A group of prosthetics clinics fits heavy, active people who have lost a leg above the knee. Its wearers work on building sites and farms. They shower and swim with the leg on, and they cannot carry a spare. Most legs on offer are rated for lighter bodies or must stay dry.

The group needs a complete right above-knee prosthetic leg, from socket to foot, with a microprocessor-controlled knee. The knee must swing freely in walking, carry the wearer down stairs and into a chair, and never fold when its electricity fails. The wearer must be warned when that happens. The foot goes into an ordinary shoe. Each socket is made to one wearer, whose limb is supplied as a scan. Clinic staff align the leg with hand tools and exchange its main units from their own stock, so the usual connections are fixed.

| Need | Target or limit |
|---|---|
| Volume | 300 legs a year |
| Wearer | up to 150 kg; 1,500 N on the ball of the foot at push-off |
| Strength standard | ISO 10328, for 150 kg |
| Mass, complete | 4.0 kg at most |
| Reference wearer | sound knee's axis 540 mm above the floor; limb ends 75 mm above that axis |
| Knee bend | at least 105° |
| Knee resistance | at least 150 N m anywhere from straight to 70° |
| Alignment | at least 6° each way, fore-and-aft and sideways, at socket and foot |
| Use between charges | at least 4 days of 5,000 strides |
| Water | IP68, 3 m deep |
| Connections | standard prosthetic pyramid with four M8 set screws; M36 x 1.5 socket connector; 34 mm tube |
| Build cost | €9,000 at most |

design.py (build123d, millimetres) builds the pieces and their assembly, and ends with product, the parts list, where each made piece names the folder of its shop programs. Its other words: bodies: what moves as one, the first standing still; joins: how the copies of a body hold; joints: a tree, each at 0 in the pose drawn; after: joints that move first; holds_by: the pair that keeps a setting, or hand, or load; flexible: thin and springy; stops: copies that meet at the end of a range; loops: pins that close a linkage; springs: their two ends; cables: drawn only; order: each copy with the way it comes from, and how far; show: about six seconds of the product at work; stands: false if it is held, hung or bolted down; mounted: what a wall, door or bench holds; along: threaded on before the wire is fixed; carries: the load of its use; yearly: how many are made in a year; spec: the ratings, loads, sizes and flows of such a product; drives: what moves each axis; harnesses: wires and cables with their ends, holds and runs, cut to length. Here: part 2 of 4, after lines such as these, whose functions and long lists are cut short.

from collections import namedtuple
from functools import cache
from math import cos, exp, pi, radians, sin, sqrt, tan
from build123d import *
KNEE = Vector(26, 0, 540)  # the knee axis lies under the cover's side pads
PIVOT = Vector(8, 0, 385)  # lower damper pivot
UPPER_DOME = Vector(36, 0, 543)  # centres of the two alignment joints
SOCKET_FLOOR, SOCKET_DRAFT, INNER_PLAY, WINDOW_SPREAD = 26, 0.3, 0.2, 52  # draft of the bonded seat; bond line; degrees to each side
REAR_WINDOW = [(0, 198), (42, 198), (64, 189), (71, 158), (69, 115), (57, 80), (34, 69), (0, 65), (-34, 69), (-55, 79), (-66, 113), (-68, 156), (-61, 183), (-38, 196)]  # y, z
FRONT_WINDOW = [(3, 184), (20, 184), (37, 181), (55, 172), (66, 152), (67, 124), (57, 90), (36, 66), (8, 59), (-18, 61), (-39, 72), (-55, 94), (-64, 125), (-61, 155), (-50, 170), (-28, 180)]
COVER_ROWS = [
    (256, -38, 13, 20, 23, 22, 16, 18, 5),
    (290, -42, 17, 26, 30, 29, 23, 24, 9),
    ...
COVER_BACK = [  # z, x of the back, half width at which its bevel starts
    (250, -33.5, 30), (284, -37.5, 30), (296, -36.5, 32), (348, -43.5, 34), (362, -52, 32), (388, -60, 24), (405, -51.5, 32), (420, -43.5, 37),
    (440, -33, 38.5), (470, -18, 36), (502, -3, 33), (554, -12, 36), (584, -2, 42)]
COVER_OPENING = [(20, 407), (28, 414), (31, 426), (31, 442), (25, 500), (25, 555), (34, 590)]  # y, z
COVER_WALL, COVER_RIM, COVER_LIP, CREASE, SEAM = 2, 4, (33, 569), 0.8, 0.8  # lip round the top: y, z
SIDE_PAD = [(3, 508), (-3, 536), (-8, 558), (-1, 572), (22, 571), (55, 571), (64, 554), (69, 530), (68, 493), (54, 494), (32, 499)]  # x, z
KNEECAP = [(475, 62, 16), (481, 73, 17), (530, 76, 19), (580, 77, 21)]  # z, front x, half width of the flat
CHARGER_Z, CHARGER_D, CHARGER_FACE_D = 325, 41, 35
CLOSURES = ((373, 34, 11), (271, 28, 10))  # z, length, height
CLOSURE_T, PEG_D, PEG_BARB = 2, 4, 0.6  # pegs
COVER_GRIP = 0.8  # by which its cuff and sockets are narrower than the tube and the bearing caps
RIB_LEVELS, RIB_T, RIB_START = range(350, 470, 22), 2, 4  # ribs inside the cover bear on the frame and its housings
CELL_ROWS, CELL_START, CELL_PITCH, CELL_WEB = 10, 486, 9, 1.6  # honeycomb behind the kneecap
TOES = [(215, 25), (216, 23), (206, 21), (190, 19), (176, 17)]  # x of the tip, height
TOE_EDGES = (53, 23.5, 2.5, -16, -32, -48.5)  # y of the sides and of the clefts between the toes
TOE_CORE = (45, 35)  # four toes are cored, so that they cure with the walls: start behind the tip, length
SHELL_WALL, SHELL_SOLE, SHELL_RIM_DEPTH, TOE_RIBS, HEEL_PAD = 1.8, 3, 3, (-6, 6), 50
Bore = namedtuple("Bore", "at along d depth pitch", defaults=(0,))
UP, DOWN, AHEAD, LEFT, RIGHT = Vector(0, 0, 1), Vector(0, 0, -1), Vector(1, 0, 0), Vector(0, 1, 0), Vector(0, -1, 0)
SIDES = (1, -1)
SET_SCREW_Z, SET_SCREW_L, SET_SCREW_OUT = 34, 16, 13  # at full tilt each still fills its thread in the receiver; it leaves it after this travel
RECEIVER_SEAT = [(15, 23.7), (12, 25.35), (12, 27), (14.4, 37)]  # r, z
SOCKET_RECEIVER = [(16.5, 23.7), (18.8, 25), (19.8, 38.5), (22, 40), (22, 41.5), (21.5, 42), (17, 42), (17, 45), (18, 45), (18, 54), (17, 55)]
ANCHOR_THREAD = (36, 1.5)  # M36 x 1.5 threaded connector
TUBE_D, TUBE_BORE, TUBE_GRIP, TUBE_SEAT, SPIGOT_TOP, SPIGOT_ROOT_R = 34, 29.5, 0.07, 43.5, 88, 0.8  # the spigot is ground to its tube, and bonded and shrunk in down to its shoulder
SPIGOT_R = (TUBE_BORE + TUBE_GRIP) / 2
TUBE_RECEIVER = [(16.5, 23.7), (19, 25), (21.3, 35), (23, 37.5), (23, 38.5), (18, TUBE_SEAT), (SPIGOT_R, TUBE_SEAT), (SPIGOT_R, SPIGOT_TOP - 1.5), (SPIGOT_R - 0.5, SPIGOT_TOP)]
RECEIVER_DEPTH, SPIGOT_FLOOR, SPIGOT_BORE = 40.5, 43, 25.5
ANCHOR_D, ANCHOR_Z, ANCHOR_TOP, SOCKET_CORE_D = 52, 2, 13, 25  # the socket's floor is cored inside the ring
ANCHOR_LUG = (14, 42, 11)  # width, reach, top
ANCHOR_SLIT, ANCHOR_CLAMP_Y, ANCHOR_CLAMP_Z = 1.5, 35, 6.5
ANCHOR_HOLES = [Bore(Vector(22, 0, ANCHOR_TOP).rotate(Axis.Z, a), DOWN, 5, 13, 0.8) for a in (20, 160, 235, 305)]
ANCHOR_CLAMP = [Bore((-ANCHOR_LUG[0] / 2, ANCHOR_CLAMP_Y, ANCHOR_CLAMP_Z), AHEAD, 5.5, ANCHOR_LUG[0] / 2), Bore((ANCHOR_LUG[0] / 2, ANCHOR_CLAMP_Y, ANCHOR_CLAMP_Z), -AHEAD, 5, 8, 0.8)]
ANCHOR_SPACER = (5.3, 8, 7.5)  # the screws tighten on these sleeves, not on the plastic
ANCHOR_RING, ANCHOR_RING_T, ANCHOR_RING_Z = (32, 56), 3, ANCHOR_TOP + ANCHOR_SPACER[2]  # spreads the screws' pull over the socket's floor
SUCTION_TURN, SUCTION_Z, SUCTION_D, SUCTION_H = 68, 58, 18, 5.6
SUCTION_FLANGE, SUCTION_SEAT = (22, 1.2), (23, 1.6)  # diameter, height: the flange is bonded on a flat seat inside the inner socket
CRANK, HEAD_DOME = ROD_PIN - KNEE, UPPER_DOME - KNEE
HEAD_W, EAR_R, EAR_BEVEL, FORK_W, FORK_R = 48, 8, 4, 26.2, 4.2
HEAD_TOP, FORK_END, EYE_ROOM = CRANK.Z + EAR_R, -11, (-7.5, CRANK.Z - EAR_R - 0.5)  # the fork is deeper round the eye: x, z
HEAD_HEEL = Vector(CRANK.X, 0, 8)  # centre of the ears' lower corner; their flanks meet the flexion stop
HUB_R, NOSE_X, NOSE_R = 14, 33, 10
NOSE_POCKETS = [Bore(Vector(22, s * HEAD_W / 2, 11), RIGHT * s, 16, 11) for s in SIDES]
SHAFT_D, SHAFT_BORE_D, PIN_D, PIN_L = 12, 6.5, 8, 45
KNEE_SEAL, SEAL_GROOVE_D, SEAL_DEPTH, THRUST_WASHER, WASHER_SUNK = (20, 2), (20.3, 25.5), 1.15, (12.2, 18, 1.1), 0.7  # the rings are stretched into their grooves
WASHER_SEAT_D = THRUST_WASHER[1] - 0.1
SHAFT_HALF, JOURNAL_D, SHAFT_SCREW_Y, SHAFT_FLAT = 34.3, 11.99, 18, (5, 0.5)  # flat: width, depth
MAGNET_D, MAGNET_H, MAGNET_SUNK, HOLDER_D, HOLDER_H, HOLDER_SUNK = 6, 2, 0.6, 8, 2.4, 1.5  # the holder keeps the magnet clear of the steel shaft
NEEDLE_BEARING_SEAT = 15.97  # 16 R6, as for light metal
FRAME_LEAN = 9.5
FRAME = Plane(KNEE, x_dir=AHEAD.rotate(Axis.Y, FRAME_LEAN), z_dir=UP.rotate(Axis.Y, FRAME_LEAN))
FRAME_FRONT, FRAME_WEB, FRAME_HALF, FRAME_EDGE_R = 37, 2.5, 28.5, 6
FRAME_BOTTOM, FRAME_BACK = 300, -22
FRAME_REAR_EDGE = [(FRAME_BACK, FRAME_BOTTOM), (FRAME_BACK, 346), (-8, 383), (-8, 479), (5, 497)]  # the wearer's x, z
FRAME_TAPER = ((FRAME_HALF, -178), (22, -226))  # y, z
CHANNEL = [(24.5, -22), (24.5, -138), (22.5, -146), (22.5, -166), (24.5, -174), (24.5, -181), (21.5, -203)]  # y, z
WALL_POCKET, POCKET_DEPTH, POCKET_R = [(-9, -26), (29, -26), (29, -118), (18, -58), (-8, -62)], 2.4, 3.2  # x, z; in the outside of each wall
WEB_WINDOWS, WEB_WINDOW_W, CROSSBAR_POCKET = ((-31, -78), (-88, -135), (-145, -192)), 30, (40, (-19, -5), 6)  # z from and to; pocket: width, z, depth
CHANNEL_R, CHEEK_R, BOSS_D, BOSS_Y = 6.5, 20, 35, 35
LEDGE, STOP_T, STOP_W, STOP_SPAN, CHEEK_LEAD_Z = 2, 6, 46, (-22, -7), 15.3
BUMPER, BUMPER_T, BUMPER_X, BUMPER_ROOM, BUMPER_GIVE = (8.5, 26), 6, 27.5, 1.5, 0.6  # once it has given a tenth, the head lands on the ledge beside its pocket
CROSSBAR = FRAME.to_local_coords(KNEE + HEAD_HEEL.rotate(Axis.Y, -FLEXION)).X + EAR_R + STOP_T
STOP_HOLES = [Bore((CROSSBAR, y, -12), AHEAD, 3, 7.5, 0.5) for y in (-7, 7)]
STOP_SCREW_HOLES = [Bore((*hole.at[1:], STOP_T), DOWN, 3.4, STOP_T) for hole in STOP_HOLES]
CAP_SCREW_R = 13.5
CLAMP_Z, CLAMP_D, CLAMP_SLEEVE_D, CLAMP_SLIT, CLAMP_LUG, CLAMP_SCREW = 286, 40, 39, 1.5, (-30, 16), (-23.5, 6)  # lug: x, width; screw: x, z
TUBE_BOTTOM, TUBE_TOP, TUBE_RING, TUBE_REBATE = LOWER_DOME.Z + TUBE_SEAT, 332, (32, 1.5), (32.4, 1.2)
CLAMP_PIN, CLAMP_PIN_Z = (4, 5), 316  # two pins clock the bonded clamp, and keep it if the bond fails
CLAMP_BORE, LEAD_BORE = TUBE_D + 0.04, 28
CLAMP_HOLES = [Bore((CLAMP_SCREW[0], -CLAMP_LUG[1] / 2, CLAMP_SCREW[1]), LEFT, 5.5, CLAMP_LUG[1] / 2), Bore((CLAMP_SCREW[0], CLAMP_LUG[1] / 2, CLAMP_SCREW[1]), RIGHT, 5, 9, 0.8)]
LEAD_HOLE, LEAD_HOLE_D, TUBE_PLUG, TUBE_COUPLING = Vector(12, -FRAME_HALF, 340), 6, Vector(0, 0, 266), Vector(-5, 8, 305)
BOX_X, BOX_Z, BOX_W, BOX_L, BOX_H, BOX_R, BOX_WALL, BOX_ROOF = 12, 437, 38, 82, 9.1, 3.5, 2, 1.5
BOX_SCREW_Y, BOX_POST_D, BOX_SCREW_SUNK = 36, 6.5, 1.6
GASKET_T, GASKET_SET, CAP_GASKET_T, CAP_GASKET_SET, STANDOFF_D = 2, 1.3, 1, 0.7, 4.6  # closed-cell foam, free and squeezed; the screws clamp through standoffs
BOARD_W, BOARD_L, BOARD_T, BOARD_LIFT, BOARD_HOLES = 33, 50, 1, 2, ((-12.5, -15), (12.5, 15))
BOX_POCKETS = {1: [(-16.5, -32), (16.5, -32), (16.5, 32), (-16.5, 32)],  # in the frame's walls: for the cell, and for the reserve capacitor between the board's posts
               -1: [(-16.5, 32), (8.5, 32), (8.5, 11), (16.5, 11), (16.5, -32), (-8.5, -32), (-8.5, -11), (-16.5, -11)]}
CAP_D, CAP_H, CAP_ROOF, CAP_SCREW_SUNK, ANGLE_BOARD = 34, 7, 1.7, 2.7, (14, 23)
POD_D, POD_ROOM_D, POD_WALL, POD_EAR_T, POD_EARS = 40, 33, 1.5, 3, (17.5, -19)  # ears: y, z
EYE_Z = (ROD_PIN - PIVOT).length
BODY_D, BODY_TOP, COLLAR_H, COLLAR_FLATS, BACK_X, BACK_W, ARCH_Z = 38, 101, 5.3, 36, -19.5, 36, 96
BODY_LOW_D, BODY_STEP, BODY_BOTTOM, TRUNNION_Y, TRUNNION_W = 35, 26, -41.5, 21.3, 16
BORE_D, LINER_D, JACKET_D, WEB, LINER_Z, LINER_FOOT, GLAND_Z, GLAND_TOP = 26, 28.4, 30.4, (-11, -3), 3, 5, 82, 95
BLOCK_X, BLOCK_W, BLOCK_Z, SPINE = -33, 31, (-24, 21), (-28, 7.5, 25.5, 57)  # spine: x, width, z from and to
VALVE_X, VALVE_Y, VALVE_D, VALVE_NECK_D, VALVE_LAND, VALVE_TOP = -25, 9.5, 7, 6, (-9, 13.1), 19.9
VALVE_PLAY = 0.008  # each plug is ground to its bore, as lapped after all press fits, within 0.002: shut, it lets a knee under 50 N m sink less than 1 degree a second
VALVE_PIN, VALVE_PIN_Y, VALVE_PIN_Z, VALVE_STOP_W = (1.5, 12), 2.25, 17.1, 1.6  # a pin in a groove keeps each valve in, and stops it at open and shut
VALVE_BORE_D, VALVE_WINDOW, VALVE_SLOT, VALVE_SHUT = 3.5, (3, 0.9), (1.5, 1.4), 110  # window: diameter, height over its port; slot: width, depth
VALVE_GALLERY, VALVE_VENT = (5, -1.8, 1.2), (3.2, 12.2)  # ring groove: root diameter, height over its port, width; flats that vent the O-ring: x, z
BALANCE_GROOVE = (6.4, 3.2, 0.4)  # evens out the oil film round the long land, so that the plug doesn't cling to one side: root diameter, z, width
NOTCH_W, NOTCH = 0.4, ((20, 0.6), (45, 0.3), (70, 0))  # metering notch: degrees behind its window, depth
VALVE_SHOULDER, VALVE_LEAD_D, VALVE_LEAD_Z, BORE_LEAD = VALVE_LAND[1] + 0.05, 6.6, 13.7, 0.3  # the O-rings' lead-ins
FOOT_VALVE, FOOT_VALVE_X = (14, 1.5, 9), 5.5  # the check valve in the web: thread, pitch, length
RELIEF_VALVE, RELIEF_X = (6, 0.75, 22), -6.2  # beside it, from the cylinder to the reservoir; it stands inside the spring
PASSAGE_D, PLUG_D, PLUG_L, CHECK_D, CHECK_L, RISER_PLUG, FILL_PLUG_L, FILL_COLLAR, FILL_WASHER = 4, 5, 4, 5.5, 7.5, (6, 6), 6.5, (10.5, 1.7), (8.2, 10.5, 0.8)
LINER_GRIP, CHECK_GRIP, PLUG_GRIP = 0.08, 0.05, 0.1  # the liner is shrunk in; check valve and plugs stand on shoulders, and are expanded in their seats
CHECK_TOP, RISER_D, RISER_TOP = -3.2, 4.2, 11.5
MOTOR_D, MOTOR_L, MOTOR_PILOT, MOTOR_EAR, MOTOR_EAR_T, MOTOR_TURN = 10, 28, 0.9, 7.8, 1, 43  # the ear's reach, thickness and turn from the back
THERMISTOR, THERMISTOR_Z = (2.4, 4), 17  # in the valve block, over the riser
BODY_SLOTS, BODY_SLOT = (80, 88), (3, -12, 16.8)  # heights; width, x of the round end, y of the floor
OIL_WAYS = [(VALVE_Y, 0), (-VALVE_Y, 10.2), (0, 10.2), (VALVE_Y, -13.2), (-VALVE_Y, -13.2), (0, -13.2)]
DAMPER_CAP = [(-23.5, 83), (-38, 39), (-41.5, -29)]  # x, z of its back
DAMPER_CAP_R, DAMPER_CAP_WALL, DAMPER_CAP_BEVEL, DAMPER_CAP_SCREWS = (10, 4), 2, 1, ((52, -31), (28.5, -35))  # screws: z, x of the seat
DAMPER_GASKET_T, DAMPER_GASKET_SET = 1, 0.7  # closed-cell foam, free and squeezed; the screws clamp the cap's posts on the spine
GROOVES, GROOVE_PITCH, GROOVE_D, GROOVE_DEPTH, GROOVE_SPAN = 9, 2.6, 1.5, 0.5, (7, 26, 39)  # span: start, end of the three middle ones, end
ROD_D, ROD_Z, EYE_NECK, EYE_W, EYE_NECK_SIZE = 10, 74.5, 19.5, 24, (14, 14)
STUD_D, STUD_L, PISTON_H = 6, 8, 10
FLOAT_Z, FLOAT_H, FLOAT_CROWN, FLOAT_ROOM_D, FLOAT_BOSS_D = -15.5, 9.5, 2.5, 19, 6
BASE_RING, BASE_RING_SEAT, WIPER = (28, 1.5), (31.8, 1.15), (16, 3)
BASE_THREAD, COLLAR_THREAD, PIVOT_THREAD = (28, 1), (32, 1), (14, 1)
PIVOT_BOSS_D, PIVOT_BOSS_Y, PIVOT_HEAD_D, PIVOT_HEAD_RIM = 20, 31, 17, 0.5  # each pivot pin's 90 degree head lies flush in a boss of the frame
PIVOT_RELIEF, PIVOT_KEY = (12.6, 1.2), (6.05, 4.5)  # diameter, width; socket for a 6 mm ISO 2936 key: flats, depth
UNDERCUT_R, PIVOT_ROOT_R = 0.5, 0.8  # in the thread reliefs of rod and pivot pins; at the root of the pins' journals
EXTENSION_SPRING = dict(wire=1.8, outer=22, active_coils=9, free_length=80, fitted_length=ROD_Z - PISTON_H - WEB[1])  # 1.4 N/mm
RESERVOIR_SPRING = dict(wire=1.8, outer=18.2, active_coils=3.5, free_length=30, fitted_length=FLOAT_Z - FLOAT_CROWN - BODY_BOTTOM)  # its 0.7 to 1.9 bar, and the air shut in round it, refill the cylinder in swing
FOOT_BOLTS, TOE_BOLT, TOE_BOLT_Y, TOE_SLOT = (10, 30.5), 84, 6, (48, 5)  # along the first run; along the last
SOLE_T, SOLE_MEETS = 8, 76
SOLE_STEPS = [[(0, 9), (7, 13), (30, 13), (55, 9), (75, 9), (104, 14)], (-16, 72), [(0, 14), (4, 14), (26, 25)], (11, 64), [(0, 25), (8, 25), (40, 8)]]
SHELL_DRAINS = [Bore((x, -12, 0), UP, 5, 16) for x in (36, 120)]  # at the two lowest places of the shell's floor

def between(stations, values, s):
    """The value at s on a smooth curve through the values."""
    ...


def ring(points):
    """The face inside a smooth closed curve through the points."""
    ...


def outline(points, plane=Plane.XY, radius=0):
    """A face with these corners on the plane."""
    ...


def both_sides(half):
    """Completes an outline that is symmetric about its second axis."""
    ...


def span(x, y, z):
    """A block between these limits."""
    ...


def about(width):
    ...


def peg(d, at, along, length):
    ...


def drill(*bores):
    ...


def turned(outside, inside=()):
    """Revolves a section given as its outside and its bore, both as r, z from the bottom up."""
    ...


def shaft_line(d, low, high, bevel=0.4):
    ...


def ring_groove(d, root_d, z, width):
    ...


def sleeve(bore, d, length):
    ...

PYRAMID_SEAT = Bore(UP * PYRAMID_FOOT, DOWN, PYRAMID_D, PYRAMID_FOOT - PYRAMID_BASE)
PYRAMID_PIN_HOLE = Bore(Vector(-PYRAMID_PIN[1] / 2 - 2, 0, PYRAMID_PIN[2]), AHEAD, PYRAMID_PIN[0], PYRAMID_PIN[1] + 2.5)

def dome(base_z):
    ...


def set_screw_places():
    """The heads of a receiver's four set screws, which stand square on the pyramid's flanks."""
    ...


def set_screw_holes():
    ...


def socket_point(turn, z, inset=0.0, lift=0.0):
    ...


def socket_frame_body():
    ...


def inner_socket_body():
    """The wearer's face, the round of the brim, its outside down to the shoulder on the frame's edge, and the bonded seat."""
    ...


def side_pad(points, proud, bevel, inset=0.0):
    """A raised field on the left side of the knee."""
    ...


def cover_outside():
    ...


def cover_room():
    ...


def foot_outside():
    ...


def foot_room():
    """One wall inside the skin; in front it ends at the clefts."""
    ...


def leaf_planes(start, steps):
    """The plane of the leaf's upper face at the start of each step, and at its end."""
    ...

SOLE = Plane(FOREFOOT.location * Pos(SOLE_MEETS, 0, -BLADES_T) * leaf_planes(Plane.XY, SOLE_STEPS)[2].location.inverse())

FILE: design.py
@cache
def foot_hollow():
    """The room in the shell, less the solid pads under heel and forefoot, the ribs that guide the heel spring and the lip that catches its heel."""
    toe = leaf_planes(SOLE, SOLE_STEPS)[-2].location
    toe_end, heel_half = SOLE_STEPS[-1][-1][0], max(y for _, y in SOLE_STEPS[0])
    with BuildPart() as room:
        add(foot_room())
        for (tip, high), inner, outer in zip(TOES[:-1], TOE_EDGES, TOE_EDGES[1:]):
            add(peg(high / 2, (tip - TOE_CORE[0], (inner + outer) / 2, high / 2), AHEAD, TOE_CORE[1]))
        bed = (-SOLE_T - 15, -SOLE_T)
        add([SOLE.location * span((-30, HEEL_PAD), about(2 * (heel_half + RIB_T)), bed), toe * span((0, 90), about(2 * SOLE_STEPS[-1][0][1]), bed)], mode=Mode.SUBTRACT)
        add([toe * span((toe_end - 12, 90), (y - RIB_T / 2, y + RIB_T / 2), (0, 40)) for y in TOE_RIBS], mode=Mode.SUBTRACT)
        add([SOLE.location * span((15, 40), (s * heel_half, s * (heel_half + RIB_T)), (-SOLE_T - 15, 0)) for s in SIDES], mode=Mode.SUBTRACT)
        extrude(toe * Pos(toe_end, 0, 0) * outline(both_sides([(TOE_SLOT[0] / 2 - 0.1, y) for y in about(TOE_SLOT[1] - 0.2)]), radius=TOE_SLOT[1] / 2 - 0.15), -20, mode=Mode.SUBTRACT)
        extrude(SOLE.location * outline([(-0.2, -SOLE_T - 15), (-0.2, 0), (4, 0), (4, 2), (-6, 7), (-30, 7), (-30, -SOLE_T - 15)], Plane.XZ), 7, both=True, mode=Mode.SUBTRACT)
    return room.part


def make_foot_shell():
    with BuildPart() as part:
        add(foot_outside())
        add(foot_hollow(), mode=Mode.SUBTRACT)
        drill(*SHELL_DRAINS)
    return part.part


# ======== Socket pieces
def suction_plane():
    at = socket_point(SUCTION_TURN, SUCTION_Z)
    across = socket_point(SUCTION_TURN + 5, SUCTION_Z) - socket_point(SUCTION_TURN - 5, SUCTION_Z)
    return Plane(at, z_dir=across.cross(socket_point(SUCTION_TURN, SUCTION_Z + 5) - socket_point(SUCTION_TURN, SUCTION_Z - 5)))


def suction_hole():
    return Bore(suction_plane().offset(2).origin, -suction_plane().z_dir, SUCTION_D + INNER_PLAY, 2 * SUCTION_H)


def make_socket_frame():
    wide, reach, lug_top = ANCHOR_LUG
    with BuildPart() as part:
        add(socket_frame_body())
        for window, way in ((REAR_WINDOW, -1), (FRONT_WINDOW, 1)):
            extrude(ring([(0, y, z) for y, z in window]), 150, dir=AHEAD * way, mode=Mode.SUBTRACT)
        add(span(about(90), about(90), (-5, ANCHOR_Z + 1)), mode=Mode.SUBTRACT)
        drill(Bore((0, 0, 0), UP, ANCHOR_D + 0.3, ANCHOR_TOP), Bore((-22, ANCHOR_CLAMP_Y, ANCHOR_CLAMP_Z), AHEAD, 10, 20), suction_hole())
        add(span(about(wide + 7), (0, reach + 0.5), (-5, lug_top + 0.5)), mode=Mode.SUBTRACT)
        add(Pos(0, 0, ANCHOR_RING_Z) * sleeve(ANCHOR_RING[0] - 0.6, ANCHOR_RING[1] + 0.6, 15), mode=Mode.SUBTRACT)
        drill(Bore((0, 0, 0), UP, SOCKET_CORE_D, SOCKET_FLOOR - 3), *(Bore(hole.at, UP, ANCHOR_SPACER[1] + 0.2, 10) for hole in ANCHOR_HOLES))
    return part.part


def make_inner_socket():
    """Semi-rigid, with a solid brim that stands on the frame's edge. Bonded all over its seat, it stiffens the frame and hangs the leg on the limb."""
    with BuildPart() as part:
        add(inner_socket_body())
        add(peg(SUCTION_SEAT[0], suction_plane().offset(-SUCTION_H).origin, suction_plane().z_dir, SUCTION_SEAT[1]))
        drill(suction_hole())
    return part.part


def make_socket_anchor():
    wide, reach, high = ANCHOR_LUG
    with BuildPart() as part:
        with BuildSketch(Plane.XY.offset(ANCHOR_Z)) as plan:
            Circle(ANCHOR_D / 2)
            Rectangle(wide, reach, align=(Align.CENTER, Align.MIN))
            fillet(plan.vertices().filter_by(lambda v: 1 < v.Y < reach - 1), 3.2)
        extrude(amount=high - ANCHOR_Z)
        add(peg(ANCHOR_D, (0, 0, high), UP, ANCHOR_TOP - high))
        add(span(about(ANCHOR_SLIT), (0, reach), (0, ANCHOR_TOP)), mode=Mode.SUBTRACT)
        drill(Bore((0, 0, 0), UP, ANCHOR_THREAD[0], ANCHOR_TOP), *ANCHOR_HOLES, *ANCHOR_CLAMP)
    return part.part


def make_anchor_ring():
    with BuildPart() as part:
        add(sleeve(*ANCHOR_RING, ANCHOR_RING_T))
        drill(*(Bore((hole.at.X, hole.at.Y, 0), UP, 5.5, ANCHOR_RING_T) for hole in ANCHOR_HOLES))
    return part.part


def make_socket_receiver():
    with BuildPart() as part:
        turned(SOCKET_RECEIVER, [*RECEIVER_SEAT, (RECEIVER_SEAT[-1][0], SOCKET_RECEIVER[-1][1])])
        drill(*set_screw_holes())
    return part.part


# ======== Cover pieces
def back_plane(z):
    """The cover's back at this height, facing outward."""
    (z0, x0, _), (z1, x1, _) = next(pair for pair in zip(COVER_BACK, COVER_BACK[1:]) if pair[1][0] > z)
    return Plane((x0 + (x1 - x0) * (z - z0) / (z1 - z0), 0, z), x_dir=LEFT, z_dir=(z0 - z1, 0, x1 - x0))


def box_plane(side):
    return Plane((BOX_X, side * FRAME_HALF, BOX_Z), x_dir=AHEAD * -side, z_dir=LEFT * side)


def closure_pegs(length, height):
    return [side * (length - height) / 2 for side in SIDES]


@cache
def cover_hollow():
    """The room in the cover with its ribs and honeycomb, and the openings to the outside."""
    bottom = COVER_ROWS[0][0]
    inside_ribs = FRAME.location * span((-100, FRAME_FRONT), about(2 * (FRAME_HALF + GASKET_SET + BOX_H)), (-300, 0))
    with BuildPart() as room:
        add(cover_room())
        add([span((RIB_START, 80), about(120), (z, z + RIB_T)) - inside_ribs for z in RIB_LEVELS], mode=Mode.SUBTRACT)
        add(span(about(120), about(120), (bottom - 5, bottom + COVER_WALL)), mode=Mode.SUBTRACT)
        add([span(about(160), (s * COVER_LIP[0], s * 60), (COVER_LIP[1], 600)) for s in SIDES], mode=Mode.SUBTRACT)
        add(peg(TUBE_D - COVER_GRIP, (0, 0, bottom - 5), UP, 6 + COVER_WALL))
        cushion = side_pad(SIDE_PAD, -COVER_WALL, 4, 4)
        add([cushion, cushion.mirror(Plane.XZ)])
        add([cap_plane(s).offset(CAP_H - 2).location * sleeve(CAP_D - COVER_GRIP, CAP_D + 2 * RIB_T, 15) for s in SIDES], mode=Mode.SUBTRACT)  # sockets round the bearing caps place the cover, and its closures keep it on
        for row in range(CELL_ROWS):
            z = CELL_START + row * CELL_PITCH * cos(pi / 6)
            with BuildSketch(Plane.YZ.offset(between(*list(zip(*KNEECAP[1:]))[:2], z) - COVER_WALL)):
                with Locations((0, z)), GridLocations(CELL_PITCH, 1, 4 - row % 2, 1):
                    RegularPolygon((CELL_PITCH - CELL_WEB) / 2, 6, major_radius=False, rotation=30)
        extrude(amount=-20)
        add([Pos(UPPER_DOME) * place * peg(10, (0, 0, 0), UP, SET_SCREW_OUT + 0.5) for place in set_screw_places()])  # room to back the set screws out
        extrude(outline(both_sides(COVER_OPENING), Plane.YZ.offset(20), 8), -100)
        add(span((-80, 0), about(SEAM), (bottom - 5, COVER_OPENING[1][1])))
        add(peg(CHARGER_D, back_plane(CHARGER_Z).offset(-8).origin, back_plane(CHARGER_Z).z_dir, 14))
        for z, *sizes in CLOSURES:
            add([peg(PEG_D, back_plane(z).from_local_coords((y, 0, -7)), back_plane(z).z_dir, 9) for y in closure_pegs(*sizes)])
    return room.part


def make_cover():
    with BuildPart() as part:
        add(cover_outside())
        add(cover_hollow(), mode=Mode.SUBTRACT)
    return part.part


def closure(z, length, height):
    wall, r = COVER_WALL * abs(back_plane(z).z_dir.X) + 0.05, PEG_D / 2
    with BuildPart() as part:
        with BuildSketch():
            SlotOverall(length, height)
        extrude(amount=CLOSURE_T)
        fillet(part.edges().group_by(Axis.Z)[-1], 0.8)
        for y in closure_pegs(length, height):
            barb = [(y, 0), (y + r, 0), (y + r, -wall), (y + r + PEG_BARB, -wall), (y + r + PEG_BARB, -wall - 0.5), (y + r - 0.5, -wall - 2.5), (y, -wall - 2.5)]
            revolve(outline(barb, Plane.XZ), Axis((y, 0, 0), UP))
    return part.part


def make_upper_closure():
    return closure(*CLOSURES[0])


def make_lower_closure():
    return closure(*CLOSURES[1])


# ======== Knee
HEAD_BORES = [Bore(LEFT * HEAD_W / 2, RIGHT, SHAFT_D, HEAD_W), Bore(CRANK + LEFT * HEAD_W / 2, RIGHT, PIN_D, HEAD_W)]
EAR_SLANT = (HUB_R - EAR_R) / HEAD_HEEL.length
UNDER_EAR = HEAD_HEEL.normalized() * EAR_SLANT + HEAD_HEEL.normalized().rotate(Axis.Y, -90) * sqrt(1 - EAR_SLANT ** 2)
PIN_DEPTH = HUB_R - CRANK.dot(UNDER_EAR)
PIN_SCREW_HOLE = Bore(CRANK + LEFT * (HEAD_W + FORK_W) / 4 + UNDER_EAR * PIN_DEPTH, -UNDER_EAR, 4, PIN_DEPTH - 2.5, 0.7)
SHAFT_SCREW_HOLES = [Bore(LEFT * s * SHAFT_SCREW_Y + UNDER_EAR * HUB_R, -UNDER_EAR, 5, 10.5, 0.8) for s in SIDES]
HEAD_SEAT, HEAD_PIN_HOLE = (bore._replace(at=bore.at + HEAD_DOME) for bore in (PYRAMID_SEAT, PYRAMID_PIN_HOLE))


def head_plan():
    back = CRANK.X - EAR_R
    plan = outline([(x, y) for y, x in both_sides([(HEAD_W / 2 - EAR_BEVEL - 1, back - 1), (HEAD_W / 2, back + EAR_BEVEL), (HEAD_W / 2, NOSE_X + 0.5)])])
    return plan.fillet_2d(NOSE_R, plan.vertices().group_by(Axis.X)[-1])


def fork_plan(end, z=0):
    return outline([(x, y) for y, x in both_sides([(FORK_W / 2, -60), (FORK_W / 2, end)])], Plane.XY.offset(z), FORK_R)


def make_knee_head():
    seat = [(FRAME.from_local_coords((x, 0, LEDGE + BUMPER_GIVE)) - KNEE) for x in (8, NOSE_X)]
    with BuildPart() as part:
        with BuildSketch(Plane.XZ) as side:
            with Locations((CRANK.X, CRANK.Z), (HEAD_HEEL.X, HEAD_HEEL.Z)):
                Circle(EAR_R)
            Circle(HUB_R)
            corners = [CRANK + UP * EAR_R, CRANK - AHEAD * EAR_R, HEAD_HEEL - AHEAD * EAR_R, HEAD_HEEL + UNDER_EAR * EAR_R, UNDER_EAR * HUB_R, *seat,
                       Vector(seat[1].X, 0, HEAD_TOP - 5), Vector(seat[1].X - 2, 0, HEAD_TOP)]
            add(outline([(p.X, p.Z) for p in corners]))
            fillet(side.vertices().filter_by(lambda v: abs(v.Y) > 0.01).sort_by_distance((HUB_R, seat[0].Z))[0], 5.2)
        extrude(amount=HEAD_W / 2, both=True)
        extrude(head_plan(), 30, both=True, mode=Mode.INTERSECT)
        with Locations(HEAD_DOME):
            add(dome(HEAD_TOP - HEAD_DOME.Z))
        for plan in (fork_plan(FORK_END, -HUB_R), fork_plan(*EYE_ROOM)):
            extrude(plan, 50, mode=Mode.SUBTRACT)
        for s in SIDES:
            add(Plane(LEFT * s * HEAD_W / 2, z_dir=RIGHT * s).location * sleeve(*SEAL_GROOVE_D, SEAL_DEPTH), mode=Mode.SUBTRACT)
            drill(Bore(LEFT * s * HEAD_W / 2, RIGHT * s, WASHER_SEAT_D, WASHER_SUNK))
        drill(*HEAD_BORES, PIN_SCREW_HOLE, *SHAFT_SCREW_HOLES, HEAD_SEAT, HEAD_PIN_HOLE, *NOSE_POCKETS)
    return part.part


KNEE_SHAFT = shaft_line(JOURNAL_D, -SHAFT_HALF, SHAFT_HALF)
SHAFT_FLAT_X = JOURNAL_D / 2 - SHAFT_FLAT[1]
HOLDER_SEAT, MAGNET_SEAT = Bore((0, 0, SHAFT_HALF), DOWN, HOLDER_D + 0.1, HOLDER_SUNK), Bore((0, 0, HOLDER_H), DOWN, MAGNET_D + 0.1, MAGNET_SUNK)
HOLDER = [(HOLDER_D / 2, 0), *shaft_line(HOLDER_D, 0, HOLDER_H, 0.3)[2:]]


def make_knee_shaft():
    """One diameter throughout, so that it slides through both bearings and the head; two set screws on its flats place and lock it."""
    with BuildPart() as part:
        turned(KNEE_SHAFT)
        add([Pos(0, 0, s * SHAFT_SCREW_Y) * span((SHAFT_FLAT_X, SHAFT_D), about(SHAFT_D), about(SHAFT_FLAT[0])) for s in SIDES], mode=Mode.SUBTRACT)
        drill(HOLDER_SEAT, HOLDER_SEAT._replace(d=SHAFT_BORE_D, depth=2 * SHAFT_HALF))
    return part.part


def make_magnet_holder():
    return turned_piece(HOLDER, holes=[MAGNET_SEAT])


def in_frame(at, along, *sizes):
    """A hole given in the wearer's directions, in the frame's."""
    return Bore(FRAME.to_local_coords(Vector(at)), along.rotate(Axis.Y, -FRAME_LEAN), *sizes)


def cap_plane(side):
    return Plane(KNEE + LEFT * side * BOSS_Y, x_dir=AHEAD * -side, z_dir=LEFT * side)


def frame_side_holes(side):
    wall, way = box_plane(side), RIGHT * side
    holes = [in_frame(PIVOT - way * PIVOT_BOSS_Y, way, PIVOT_THREAD[0], 11, PIVOT_THREAD[1])]
    holes += [in_frame(wall.from_local_coords((0, s * BOX_SCREW_Y, 0)), way, 2.5, 7.2, 0.45) for s in SIDES]
    holes += [in_frame(cap_plane(side).from_local_coords((s * CAP_SCREW_R, 0, 0)), way, 2.5, 6.6, 0.45) for s in SIDES]
    if side < 0:
        holes += [in_frame(wall.from_local_coords((*at, BOARD_LIFT)), way, 2, 3.7, 0.4) for at in BOARD_HOLES] + [in_frame(LEAD_HOLE, way, LEAD_HOLE_D, 14)]
    return holes


POD_HOLES = [in_frame((FRAME_BACK, s * POD_EARS[0], CHARGER_Z + POD_EARS[1]), AHEAD, 3, 6, 0.5) for s in SIDES]
SLEEVE_SEAT = in_frame((0, 0, FRAME_BOTTOM), UP, CLAMP_SLEEVE_D, TUBE_TOP - FRAME_BOTTOM)
LEAD_WAY = in_frame((0, 0, FRAME_BOTTOM), UP, LEAD_BORE, 45)
FRAME_BORE = Bore(LEFT * BOSS_Y, RIGHT, NEEDLE_BEARING_SEAT, 2 * BOSS_Y)
PIVOT_SEAT_R = PIVOT_HEAD_D / 2 + PIVOT_HEAD_RIM
CLAMP_PIN_HOLES = [Bore(Vector(0, s * (CLAMP_D / 2 + 3), CLAMP_PIN_Z), RIGHT * s, CLAMP_PIN[0], 9) for s in SIDES]
FRAME_PIN_HOLES = [in_frame(*hole) for hole in CLAMP_PIN_HOLES]
SLEEVE_PIN_HOLES = [hole._replace(at=hole.at + DOWN * CLAMP_Z, d=hole.d + 0.05) for hole in CLAMP_PIN_HOLES]


def frame_plan():
    plan = outline(both_sides([(FRAME_HALF, 40), *FRAME_TAPER, (FRAME_TAPER[1][0], -260)]))
    return Plane.YZ.location * plan.fillet_2d(40, plan.vertices().filter_by(lambda v: -250 < v.Y < 0))


def above_ledge():
    return outline(both_sides([(CHANNEL[0][0], LEDGE), (CHANNEL[0][0], 60)]), Plane.YZ, 2.4)


def channel_floor():
    return outline(both_sides(CHANNEL), Plane.YZ.offset(FRAME_FRONT - FRAME_WEB), CHANNEL_R)


def wall_pockets(side):
    return [outline(WALL_POCKET, Plane.XZ.offset(-side * FRAME_HALF), POCKET_R), FRAME.location.inverse() * outline(BOX_POCKETS[side], box_plane(side), POCKET_R)]


def front_pockets():
    """Each with its depth."""
    pockets = [CROSSBAR_POCKET, *((WEB_WINDOW_W, ends, FRAME_WEB + 0.5) for ends in WEB_WINDOWS)]
    return [(outline(both_sides([(wide / 2, z) for z in ends]), Plane.YZ.offset(FRAME_FRONT), CHANNEL_R), depth) for wide, ends, depth in pockets]


def bumper_plan(room=0.0):
    wide, long = (size + room for size in BUMPER)
    return outline(both_sides([(wide / 2, y) for y in about(long)]), radius=3 + room / 2)


def bumper_pocket():
    return Pos(BUMPER_X, 0, LEDGE + BUMPER_GIVE - BUMPER_T) * bumper_plan(BUMPER_ROOM)

def make_knee_frame():
    """A channel, open at the back."""
    rear = [(p.X, p.Z) for p in (FRAME.to_local_coords(Vector(x, 0, z)) for x, z in FRAME_REAR_EDGE)]
    toe = (FRAME_FRONT, rear[0][1] + (FRAME_FRONT - rear[0][0]) * tan(radians(FRAME_LEAN)))
    pivot = FRAME.to_local_coords(PIVOT)
    with BuildPart() as part:
        with BuildSketch(Plane.XZ) as side:
            add(outline([(FRAME_FRONT, LEDGE), toe, *rear, (-CHEEK_R * cos(0.15), -CHEEK_R * sin(0.15)), (0, LEDGE)]))
            Circle(CHEEK_R)
            fillet([side.vertices().sort_by_distance(rear[k])[0] for k in (2, 4)], 20)
            fillet(side.vertices().sort_by_distance((CHEEK_R, LEDGE))[0], 2.2)
        extrude(amount=FRAME_HALF, both=True)
        extrude(frame_plan(), 60, both=True, mode=Mode.INTERSECT)
        fillet(part.faces().sort_by(Axis.X)[-1].edges().filter_by(Axis.Y, reverse=True), FRAME_EDGE_R)
        add(peg(BOSS_D, LEFT * BOSS_Y, RIGHT, 2 * BOSS_Y))
        add(peg(PIVOT_BOSS_D, pivot + LEFT * PIVOT_BOSS_Y, RIGHT, 2 * PIVOT_BOSS_Y))
        for at in BOARD_HOLES:
            add(peg(4.5, FRAME.to_local_coords(box_plane(-1).from_local_coords(at)), RIGHT, BOARD_LIFT))
        extrude(channel_floor(), -80, mode=Mode.SUBTRACT)
        add(span((-40, CROSSBAR), about(2 * CHANNEL[0][0]), (-60, 40)), mode=Mode.SUBTRACT)
        extrude(above_ledge(), 40, mode=Mode.SUBTRACT)
        for s in SIDES:
            extrude(wall_pockets(s), POCKET_DEPTH, dir=RIGHT * s, mode=Mode.SUBTRACT)
            add(Solid.make_cone(PIVOT_SEAT_R, 0, PIVOT_SEAT_R, Plane(pivot + LEFT * s * PIVOT_BOSS_Y, z_dir=RIGHT * s)), mode=Mode.SUBTRACT)
        for pocket, depth in front_pockets():
            extrude(pocket, -depth, mode=Mode.SUBTRACT)
        extrude(bumper_pocket(), BUMPER_T, mode=Mode.SUBTRACT)
        lead_in = [(CHANNEL[0][0], CHEEK_LEAD_Z), (CHANNEL[0][0] + 6 * tan(pi / 6), CHEEK_LEAD_Z + 6)]  # for the head's sealing rings
        extrude(outline(both_sides(lead_in), Plane.YZ), CHEEK_R, both=True, mode=Mode.SUBTRACT)
        drill(FRAME_BORE, *FRAME_PIN_HOLES, SLEEVE_SEAT, LEAD_WAY, *frame_side_holes(1), *frame_side_holes(-1), *STOP_HOLES, *POD_HOLES)
    return part.part


def make_extension_bumper():
    with BuildPart() as part:
        extrude(bumper_plan(), BUMPER_T)
    return part.part


def make_flexion_stop():
    """The head's ears land flat on it before the damper's dead centre; kneeling with 150 N m presses it onto the crossbar with 8 kN."""
    with BuildPart() as part:
        extrude(outline(both_sides([(STOP_W / 2, z) for z in STOP_SPAN]), radius=3), STOP_T)
        drill(*STOP_SCREW_HOLES)
    return part.part


def make_tube_clamp():
    collar, (lug_x, lug_w) = FRAME_BOTTOM - CLAMP_Z, CLAMP_LUG
    with BuildPart() as part:
        with BuildSketch() as plan:
            Circle(CLAMP_D / 2)
            Rectangle(-lug_x, lug_w, align=(Align.MAX, Align.CENTER))
            fillet(plan.vertices().filter_by(lambda v: lug_x + 1 < v.X < 0), 3.2)
        extrude(amount=collar)
        add(peg(CLAMP_SLEEVE_D - 0.1, (0, 0, collar), UP, TUBE_TOP - FRAME_BOTTOM - 0.5))
        add([span((lug_x, 0), about(CLAMP_SLIT), (0, collar)), span((lug_x, 0), about(CLAMP_D + 2), (collar - CLAMP_SLIT, collar))], mode=Mode.SUBTRACT)
        drill(Bore((0, 0, 0), UP, CLAMP_BORE, 60), *CLAMP_HOLES, *SLEEVE_PIN_HOLES)
    return part.part


TUBE_L = TUBE_TOP - TUBE_BOTTOM
TUBE = [(TUBE_REBATE[0] / 2, 0), (TUBE_REBATE[0] / 2, TUBE_REBATE[1]), (TUBE_D / 2, TUBE_REBATE[1]), *shaft_line(TUBE_D, 0, TUBE_L, 0.6)[2:]]
TUBE_INSIDE = [(TUBE_BORE / 2 + SPIGOT_ROOT_R, 0), (TUBE_BORE / 2, SPIGOT_ROOT_R), (TUBE_BORE / 2, TUBE_L)]


def make_tube():
    return turned_piece(TUBE, TUBE_INSIDE)


def make_tube_receiver():
    with BuildPart() as part:
        turned(TUBE_RECEIVER, [*RECEIVER_SEAT, (RECEIVER_SEAT[-1][0], RECEIVER_DEPTH), (0, RECEIVER_DEPTH), (0, SPIGOT_FLOOR), (SPIGOT_BORE / 2, SPIGOT_FLOOR), (SPIGOT_BORE / 2, SPIGOT_TOP)])
        fillet(part.edges().filter_by(GeomType.CIRCLE).sort_by_distance((0, SPIGOT_R, TUBE_SEAT))[0], SPIGOT_ROOT_R)
        drill(*set_screw_holes())
    return part.part


# ======== Damper
CYLINDER = [Bore((0, 0, BODY_TOP), DOWN, BORE_D, BODY_TOP - WEB[1]), Bore((0, 0, BODY_TOP), DOWN, JACKET_D, BODY_TOP - LINER_Z), Bore((0, 0, BODY_TOP), DOWN, COLLAR_THREAD[0], 7.6, COLLAR_THREAD[1])]
RESERVOIR = [Bore((0, 0, BODY_BOTTOM), UP, BORE_D, WEB[0] - BODY_BOTTOM), Bore((0, 0, BODY_BOTTOM), UP, BASE_THREAD[0], 7.6, BASE_THREAD[1])]
BASE_RING_BORE = Bore((0, 0, BODY_BOTTOM), UP, *BASE_RING_SEAT)
VALVE_BORES, VALVE_LEADS, VALVE_NECKS = ([Bore((VALVE_X, s * VALVE_Y, BLOCK_Z[0]), UP, d, top - BLOCK_Z[0]) for s in SIDES]
                                         for d, top in ((VALVE_D, VALVE_SHOULDER), (VALVE_LEAD_D, VALVE_LEAD_Z), (VALVE_NECK_D, BLOCK_Z[1])))
MOTOR_PLACES = [Pos(VALVE_X, s * VALVE_Y, BLOCK_Z[1]) * Rot(0, 0, s * MOTOR_TURN) for s in SIDES]
MOTOR_SCREW_HOLES = [Bore((place * Pos(-MOTOR_EAR, 0, 0)).position, DOWN, 2, 4.7, 0.4) for place in MOTOR_PLACES]
VALVE_PIN_HOLES = [Bore((BLOCK_X, s * VALVE_Y + VALVE_PIN_Y, VALVE_PIN_Z), AHEAD, VALVE_PIN[0] + 0.05, VALVE_PIN[1]) for s in SIDES]
THERMISTOR_HOLE = Bore((BLOCK_X, 0, THERMISTOR_Z), AHEAD, THERMISTOR[0] + 0.1, THERMISTOR[1])
FILL_PORTS = [Bore((VALVE_X, s * VALVE_Y, BLOCK_Z[0]), UP, 8, 7.6, 1) for s in SIDES]  # they see only the reservoir's pressure
RISER_SEAT, RELIEF_SEAT = Bore((VALVE_X, 0, BLOCK_Z[0]), UP, *RISER_PLUG), Bore((RELIEF_X, 0, WEB[0]), UP, RELIEF_VALVE[0], 9.5, RELIEF_VALVE[1])
FOOT_VALVE_SEAT, CHECK_SEAT = Bore((FOOT_VALVE_X, 0, WEB[0]), UP, FOOT_VALVE[0], 11, FOOT_VALVE[1]), Bore((VALVE_X, 0, BLOCK_Z[0]), UP, CHECK_D, CHECK_TOP - 0.6 - BLOCK_Z[0])
CHECK_SHOULDER, RISER = (CHECK_SEAT._replace(d=d, depth=top - BLOCK_Z[0]) for d, top in ((CHECK_D - 0.3, CHECK_TOP), (RISER_D, RISER_TOP)))
BORE_LEADS = [bore._replace(d=bore.d + 2 * BORE_LEAD - 0.02, depth=mouth.depth + 3 * mouth.pitch) for bore, mouth in (CYLINDER[1:], RESERVOIR)]
PASSAGES = [Bore((BLOCK_X, y, z), AHEAD, PASSAGE_D, 27.5 if y else 22) for y, z in OIL_WAYS]
PLUG_SEATS = [Bore((BLOCK_X, y, z), AHEAD, PLUG_D, PLUG_L) for y, z in OIL_WAYS]
SPINE_HOLES = [Bore((SPINE[0], 0, z), AHEAD, 2.5, 6, 0.45) for z, _ in DAMPER_CAP_SCREWS]
BUSH_SEATS = [Bore(LEFT * s * TRUNNION_Y, RIGHT * s, 10, 4.8) for s in SIDES]


def make_damper_body():
    with BuildPart() as part:
        for d, low, high, ears in ((BODY_LOW_D, BODY_BOTTOM, -TRUNNION_W / 2, False), (BODY_LOW_D, -TRUNNION_W / 2, BODY_STEP, True), (BODY_D, BODY_STEP, BODY_TOP, False)):
            with BuildSketch(Plane.XY.offset(low)) as plan:
                Circle(d / 2)
                add(outline([(x, y) for y, x in both_sides([(BACK_W / 2, BACK_X), (BACK_W / 2, -12), (d / 2, 0)])]))
                if ears:
                    add(outline([(x, y) for y, x in both_sides([(BACK_W / 2, BACK_X), (TRUNNION_Y, -TRUNNION_W / 2), (TRUNNION_Y, TRUNNION_W / 2), (d / 2 * sin(0.55), d / 2 * cos(0.55))])]))
            extrude(amount=high - low)
        revolve(outline([(BODY_D / 2, BODY_TOP), (BODY_D / 2, ARCH_Z), (BODY_D / 2 + 10, ARCH_Z - 10 / tan(pi / 6)), (BODY_D / 2 + 10, BODY_TOP)], Plane.XZ), Axis.Z, mode=Mode.SUBTRACT)
        extrude(outline(both_sides([(BLOCK_W / 2, z) for z in BLOCK_Z]), Plane.YZ.offset(BACK_X), 1), BLOCK_X - BACK_X)
        extrude(outline(both_sides([(SPINE[1] / 2, z) for z in SPINE[2:]]), Plane.YZ.offset(BACK_X), 1), SPINE[0] - BACK_X)
        for s in SIDES:
            with BuildSketch(Plane.XZ.offset(s * BODY_SLOT[2])):
                for z in BODY_SLOTS:
                    SlotCenterPoint((BACK_X, z), (BODY_SLOT[1], z), BODY_SLOT[0])
            extrude(amount=5 * s, mode=Mode.SUBTRACT)
        drill(*CYLINDER, *RESERVOIR, BASE_RING_BORE, *VALVE_BORES, *VALVE_LEADS, *VALVE_NECKS, *FILL_PORTS, FOOT_VALVE_SEAT, RELIEF_SEAT, RISER, CHECK_SHOULDER, CHECK_SEAT, RISER_SEAT, *PASSAGES, *PLUG_SEATS)
        drill(*MOTOR_SCREW_HOLES, *VALVE_PIN_HOLES, THERMISTOR_HOLE, *SPINE_HOLES, *BUSH_SEATS)
        for leads, slope in ((VALVE_LEADS, 59), (BORE_LEADS, 30)):
            for at, along, d, depth, _ in leads:
                add(Solid.make_cone(d / 2, d / 2 - 1, 1 / tan(radians(slope)), Plane(Vector(at) + along * depth, z_dir=along)), mode=Mode.SUBTRACT)
    return part.part


LINER_L = GLAND_Z - LINER_Z
LINER = [*shaft_line(JACKET_D + LINER_GRIP, 0, 0)[:2], ((JACKET_D + LINER_GRIP) / 2, LINER_FOOT), (LINER_D / 2, LINER_FOOT), (LINER_D / 2, LINER_L)]
LINER_MOUTH_D, LINER_MOUTH_Z = BORE_D + 0.6, ROD_Z + 0.5 - LINER_Z  # the ports open into a wider mouth, so that the piston's seal passes them untouched
LINER_BORE = [(BORE_D / 2, 0), (BORE_D / 2, LINER_MOUTH_Z - 1.2), (LINER_MOUTH_D / 2, LINER_MOUTH_Z), (LINER_MOUTH_D / 2, LINER_L)]
LINER_PORTS = [Bore(Vector(LINER_D / 2, 0, ROD_Z + 2.2 - LINER_Z).rotate(Axis.Z, a), -AHEAD.rotate(Axis.Z, a), 3, 3) for a in range(0, 360, 90)]


def make_liner():
    with BuildPart() as part:
        turned(LINER, LINER_BORE)
        drill(*LINER_PORTS)
    return part.part


GLAND_L, GLAND_SPIGOT, GLAND_RING_Z, SEAL_GROOVE = GLAND_TOP - GLAND_Z, 3.5, 3.8, (18, 6)
GLAND = [*shaft_line(LINER_MOUTH_D - 0.06, -GLAND_SPIGOT, 0, 0.5)[:2], (LINER_MOUTH_D / 2 - 0.03, 0), (15.17, 0), *ring_groove(30.34, 27.1, GLAND_RING_Z, 2.7), (15.17, GLAND_L)]
GLAND_BORE = [(6.4, -GLAND_SPIGOT), (6, 0.4 - GLAND_SPIGOT), (6, GLAND_L - SEAL_GROOVE[1]), (SEAL_GROOVE[0] / 2, GLAND_L - SEAL_GROOVE[1]), (SEAL_GROOVE[0] / 2, GLAND_L - 0.8), (SEAL_GROOVE[0] / 2 + 0.3, GLAND_L)]
COLLAR_FOOT = BODY_TOP + 0.2 - GLAND_TOP
COLLAR = [*shaft_line(COLLAR_THREAD[0], 0, 0, 0.7)[:2], *ring_groove(COLLAR_THREAD[0], 30.5, COLLAR_FOOT - 0.8, 1.6)[:3], (BODY_D / 2, COLLAR_FOOT), *shaft_line(BODY_D, 0, COLLAR_FOOT + COLLAR_H, 0.8)[2:]]
COLLAR_BORE, COLLAR_FLAT_Z = ROD_D + 0.3, COLLAR_FOOT + 2
PISTON_D, PISTON_ROOT_D = BORE_D - 0.08, 22.7
PISTON_LAND_D, PISTON_SEAL, GUIDE_BAND = BORE_D - 0.2, (21.1, -7, 2.2), (23, -2.9, 2.6)  # grooves: root diameter, z, width; only the band touches the liner
PISTON = [*shaft_line(17.5, -PISTON_H - 2, 0, 0.6)[:2], (8.75, -PISTON_H), *shaft_line(PISTON_LAND_D, -PISTON_H, 0)[:2], *ring_groove(PISTON_LAND_D, *PISTON_SEAL),
          *ring_groove(PISTON_LAND_D, *GUIDE_BAND), *shaft_line(PISTON_LAND_D, 0, 0)[2:]]
FLOAT_RING_Z = -2.8
FLOAT = [*shaft_line(PISTON_D, -FLOAT_H, 0)[:2], *ring_groove(PISTON_D, PISTON_ROOT_D, FLOAT_RING_Z, 2.7), *shaft_line(PISTON_D, 0, 0)[2:]]
BASE_CAP = [*shaft_line(34, -2, 0, 0.8)[:2], (17, 0), *ring_groove(BASE_THREAD[0], 26.5, 0.8, 1.6)[1:], *shaft_line(BASE_THREAD[0], 0, 6, 0.7)[2:]]
FLOAT_TRAVEL = FLOAT_Z - FLOAT_H - BODY_BOTTOM - BASE_CAP[-1][1]  # the rod's stroke takes 5.7 of its 10.5; the rest takes the oil's growth up to 90 C
BASE_SPANNER_HOLES = [Bore((s * 11.3, 0, -2), UP, 2.5, 1.5) for s in SIDES]  # blind
# While the damper is filled, a threaded rod through the cap's port holds the floating piston at its depth; a sealing screw then shuts the port
BASE_PORT, FLOAT_THREAD = Bore((0, 0, -2), UP, 4, 3.5, 0.7), Bore((0, 0, -FLOAT_H), UP, 3, 4.5, 0.5)
ROD_L = EYE_Z - EYE_NECK - ROD_Z
ROD_END = [(ROD_D / 2 - 0.025, ROD_L / 2 - 1), (ROD_D / 2 - 0.4, ROD_L / 2), *ring_groove(STUD_D, 4.6, ROD_L / 2 + 0.8, 1.6)[1:], *shaft_line(STUD_D, 0, ROD_L / 2 + STUD_L, 0.7)[2:]]
ROD = [*((r, -z) for r, z in reversed(ROD_END)), *ROD_END]
VALVE_RING_Z, VALVE_LAND_D, VALVE_SPINDLE_D = 14.9, VALVE_D - VALVE_PLAY, VALVE_NECK_D - 0.08
VALVE_PORTS = [z for _, z in OIL_WAYS[:2]]  # one plug serves for both valves
VALVE_GALLERIES = [ring_groove(VALVE_LAND_D, VALVE_GALLERY[0], z + VALVE_GALLERY[1], VALVE_GALLERY[2]) for z in VALVE_PORTS]
VALVE_GROOVES = [VALVE_GALLERIES[0], ring_groove(VALVE_LAND_D, *BALANCE_GROOVE), VALVE_GALLERIES[1], ring_groove(VALVE_SPINDLE_D, 4.3, VALVE_RING_Z, 1.4)]
VALVE_PLUG, VALVE_SPINDLE = shaft_line(VALVE_LAND_D, *VALVE_LAND, 0.2), [(VALVE_SPINDLE_D / 2, VALVE_LAND[1]), *shaft_line(VALVE_SPINDLE_D, 0, VALVE_TOP, 0.5)[2:]]
VALVE = [*VALVE_PLUG[:2], *VALVE_GROOVES[0], *VALVE_GROOVES[1], *VALVE_GROOVES[2], *VALVE_PLUG[2:], VALVE_SPINDLE[0], *VALVE_GROOVES[3], *VALVE_SPINDLE[1:]]
VALVE_BORE = Bore((0, 0, VALVE_LAND[0]), UP, VALVE_BORE_D, VALVE_VENT[1] - VALVE_LAND[0])
VALVE_WINDOWS = [Bore((VALVE_D / 2 + 0.1, 0, z + VALVE_WINDOW[1]), -AHEAD, VALVE_WINDOW[0], VALVE_D + 2) for z in VALVE_PORTS]
PIVOT_REACH, PIVOT_HEAD_H = PIVOT_BOSS_Y - TRUNNION_Y - 1.1, PIVOT_SEAT_R - PIVOT_THREAD[0] / 2
PIVOT_PIN = [*shaft_line(PIN_D - 0.03, -PIVOT_REACH - 5.4, 0)[:2], (PIN_D / 2 - 0.015, -PIVOT_REACH), *shaft_line(PIVOT_THREAD[0], -PIVOT_REACH, 0, 0.6)[:2],
             *ring_groove(PIVOT_THREAD[0], PIVOT_RELIEF[0], -PIVOT_HEAD_H - PIVOT_RELIEF[1] / 2, PIVOT_RELIEF[1]), (PIVOT_HEAD_D / 2, -PIVOT_HEAD_RIM), (PIVOT_HEAD_D / 2, 0)]
PIVOT_KEY_PILOT = Bore((0, 0, 0), DOWN, 6.2, PIVOT_KEY[1] + 1)


def turned_piece(outside, inside=(), holes=()):
    with BuildPart() as part:
        turned(outside, inside)
        drill(*holes)
    return part.part


def make_gland():
    return turned_piece(GLAND, GLAND_BORE)


def make_rod_collar():
    with BuildPart() as part:
        turned(COLLAR)
        drill(Bore((0, 0, 0), UP, COLLAR_BORE, 20), Bore((0, 0, COLLAR[-1][1]), DOWN, *WIPER))
        add([span(about(30), (s * COLLAR_FLATS / 2, s * 25), (COLLAR_FLAT_Z, 20)) for s in SIDES], mode=Mode.SUBTRACT)
    return part.part


def make_piston():
    return turned_piece(PISTON, holes=[Bore((0, 0, 0), DOWN, STUD_D, PISTON_H + 2)])


def make_floating_piston():
    with BuildPart() as part:
        turned(FLOAT)
        add(Pos(0, 0, -FLOAT_H) * sleeve(FLOAT_BOSS_D, FLOAT_ROOM_D, FLOAT_H - FLOAT_CROWN), mode=Mode.SUBTRACT)
        drill(FLOAT_THREAD)
    return part.part


def make_base_cap():
    return turned_piece(BASE_CAP, holes=[Bore((0, 0, 0), UP, FLOAT_ROOM_D, 10), BASE_PORT, *BASE_SPANNER_HOLES])


def make_piston_rod():
    with BuildPart() as part:
        turned(ROD)
        fillet(part.edges().filter_by(GeomType.CIRCLE).group_by(SortBy.RADIUS)[0], UNDERCUT_R)
    return part.part


def make_pivot_pin():
    """Tightened to 30 N m on a bare cone seat, so that the damper's load on its journal can't rock it in its thread."""
    with BuildPart() as part:
        turned(PIVOT_PIN)
        fillet(part.edges().filter_by(GeomType.CIRCLE).sort_by_distance((0, 0, -PIVOT_HEAD_H))[:2], UNDERCUT_R)
        fillet(part.edges().filter_by(GeomType.CIRCLE).sort_by_distance((0, 0, -PIVOT_REACH))[0], PIVOT_ROOT_R)
        drill(PIVOT_KEY_PILOT)
        hex_socket(0, *PIVOT_KEY)
    return part.part


def valve_stop_core():
    """What the pin's groove leaves of the spindle: one flat meets the pin when the valve is open, the other when it is shut."""
    flat = VALVE_PIN_Y - VALVE_PIN[0] / 2 - 0.01
    corner = Vector(flat * tan(radians(VALVE_SHUT / 2)), flat)
    core = outline([corner, (-VALVE_D, flat), (-VALVE_D, -VALVE_D), Vector(VALVE_D, flat).rotate(Axis.Z, -VALVE_SHUT)])
    return Pos(0, 0, VALVE_PIN_Z - VALVE_STOP_W / 2) * core.fillet_2d(1.6, core.vertices().sort_by_distance(corner)[:1])


def notch_floor():
    return Edge.make_three_point_arc(*(Vector(VALVE_D / 2 - depth, 0).rotate(Axis.Z, -angle) for angle, depth in NOTCH))


def make_valve():
    """A hollow plug, open to the reservoir. Its ring groove brings the port's pressure to the blind port opposite, and windows and notches lie in opposed pairs, so no side load is left
    but the oil film's: at worst 0.009 N m of friction with 100 N m on the knee, and 0.021 N m at the relief pressure.
    The windows meter the swing, up to 58 degrees. The notches meter stance: at 60 degrees a second the knee brakes 20 N m at 70 degrees and 150 N m at 92; at 105 it is shut."""
    with BuildPart() as part:
        turned(VALVE)
        drill(VALVE_BORE, *VALVE_WINDOWS)
        with BuildSketch(mode=Mode.PRIVATE) as notch:
            with BuildLine():
                add(floor := notch_floor())
                Polyline(floor @ 0, floor @ 0 + AHEAD * VALVE_D, floor @ 1 + RIGHT * VALVE_D, floor @ 1)
            make_face()
        with BuildSketch(*(Plane.XY.offset(z) for z in VALVE_PORTS)), PolarLocations(0, 2):
            add(notch.sketch)
        extrude(amount=NOTCH_W / 2, both=True, mode=Mode.SUBTRACT)
        add([span((s * VALVE_VENT[0], s * VALVE_D), about(VALVE_D), (VALVE_VENT[1], VALVE_TOP)) for s in SIDES], mode=Mode.SUBTRACT)
        add(span(about(VALVE_D), about(VALVE_SLOT[0]), (VALVE_TOP - VALVE_SLOT[1], VALVE_TOP)), mode=Mode.SUBTRACT)
        add(peg(VALVE_D, (0, 0, VALVE_PIN_Z - VALVE_STOP_W / 2), UP, VALVE_STOP_W) - Solid.extrude(valve_stop_core(), UP * VALVE_STOP_W), mode=Mode.SUBTRACT)
    return part.part


def coil_spring(wire, outer, fitted_length, **_):
    return sleeve(outer - 2 * wire, outer, fitted_length)


def make_extension_spring():
    return coil_spring(**EXTENSION_SPRING)


def make_reservoir_spring():
    return coil_spring(**RESERVOIR_SPRING)


EYE_THREAD = Bore((0, 0, -EYE_NECK), UP, STUD_D, 9.5, 1)
EYE_BORE, EYE_SEAT_D = Bore(LEFT * EYE_W / 2, RIGHT, 10, EYE_W), 11


def make_rod_eye():
    with BuildPart() as part:
        add(span(about(EYE_NECK_SIZE[0]), about(EYE_NECK_SIZE[1]), (-EYE_NECK, 0)))
        add(Solid.make_cone(EYE_SEAT_D / 2, EYE_SEAT_D / 2 + 30, 30, Plane.XY.offset(-EYE_NECK)), mode=Mode.INTERSECT)
        add(peg(2 * EAR_R, LEFT * EYE_W / 2, RIGHT, EYE_W))
        drill(EYE_BORE, EYE_THREAD)
    return part.part


DAMPER_CAP_FOOT = BACK_X - DAMPER_GASKET_SET
DAMPER_CAP_SEATS = [Bore((DAMPER_CAP[-1][0], 0, z), AHEAD, 5, seat - DAMPER_CAP[-1][0]) for z, seat in DAMPER_CAP_SCREWS]
DAMPER_CAP_HOLES = [seat._replace(d=2.9, depth=14) for seat in DAMPER_CAP_SEATS]
CAP_SLOPE = Plane((DAMPER_CAP[0][0], 0, DAMPER_CAP[0][1]), x_dir=(DAMPER_CAP[1][0] - DAMPER_CAP[0][0], 0, DAMPER_CAP[1][1] - DAMPER_CAP[0][1]),
                  z_dir=(DAMPER_CAP[1][1] - DAMPER_CAP[0][1], 0, DAMPER_CAP[0][0] - DAMPER_CAP[1][0]))


def damper_cap_plan(plane, inset=0.0):
    face = outline(both_sides([(BACK_W / 2 - inset, DAMPER_CAP[0][1] - inset), (BACK_W / 2 - inset, DAMPER_CAP[-1][1] + inset)]))
    for end, radius in zip((-1, 0), DAMPER_CAP_R):
        face = face.fillet_2d(radius - inset, face.vertices().group_by(Axis.Y)[end])
    return plane.location * face


def damper_cap_hollow(top, plane):
    return outline(both_sides([(BACK_W / 2 - DAMPER_CAP_WALL, z) for z in (top, DAMPER_CAP[-1][1] + DAMPER_CAP_WALL)]), plane, 3.2)


def spine_slot():
    return outline(both_sides([(SPINE[1] / 2 + 1, z) for z in (SPINE[2], SPINE[3] + 2)]), Plane.YZ, 3.2)


def groove_lines():
    """Start and end of the middle of each groove's round section."""
    ys = [(k - GROOVES // 2) * GROOVE_PITCH for k in range(GROOVES)]
    return [[CAP_SLOPE.from_local_coords((s, y, GROOVE_D / 2 - GROOVE_DEPTH)) for s in (GROOVE_SPAN[0], GROOVE_SPAN[1 if abs(y) < 4 else 2])] for y in ys]
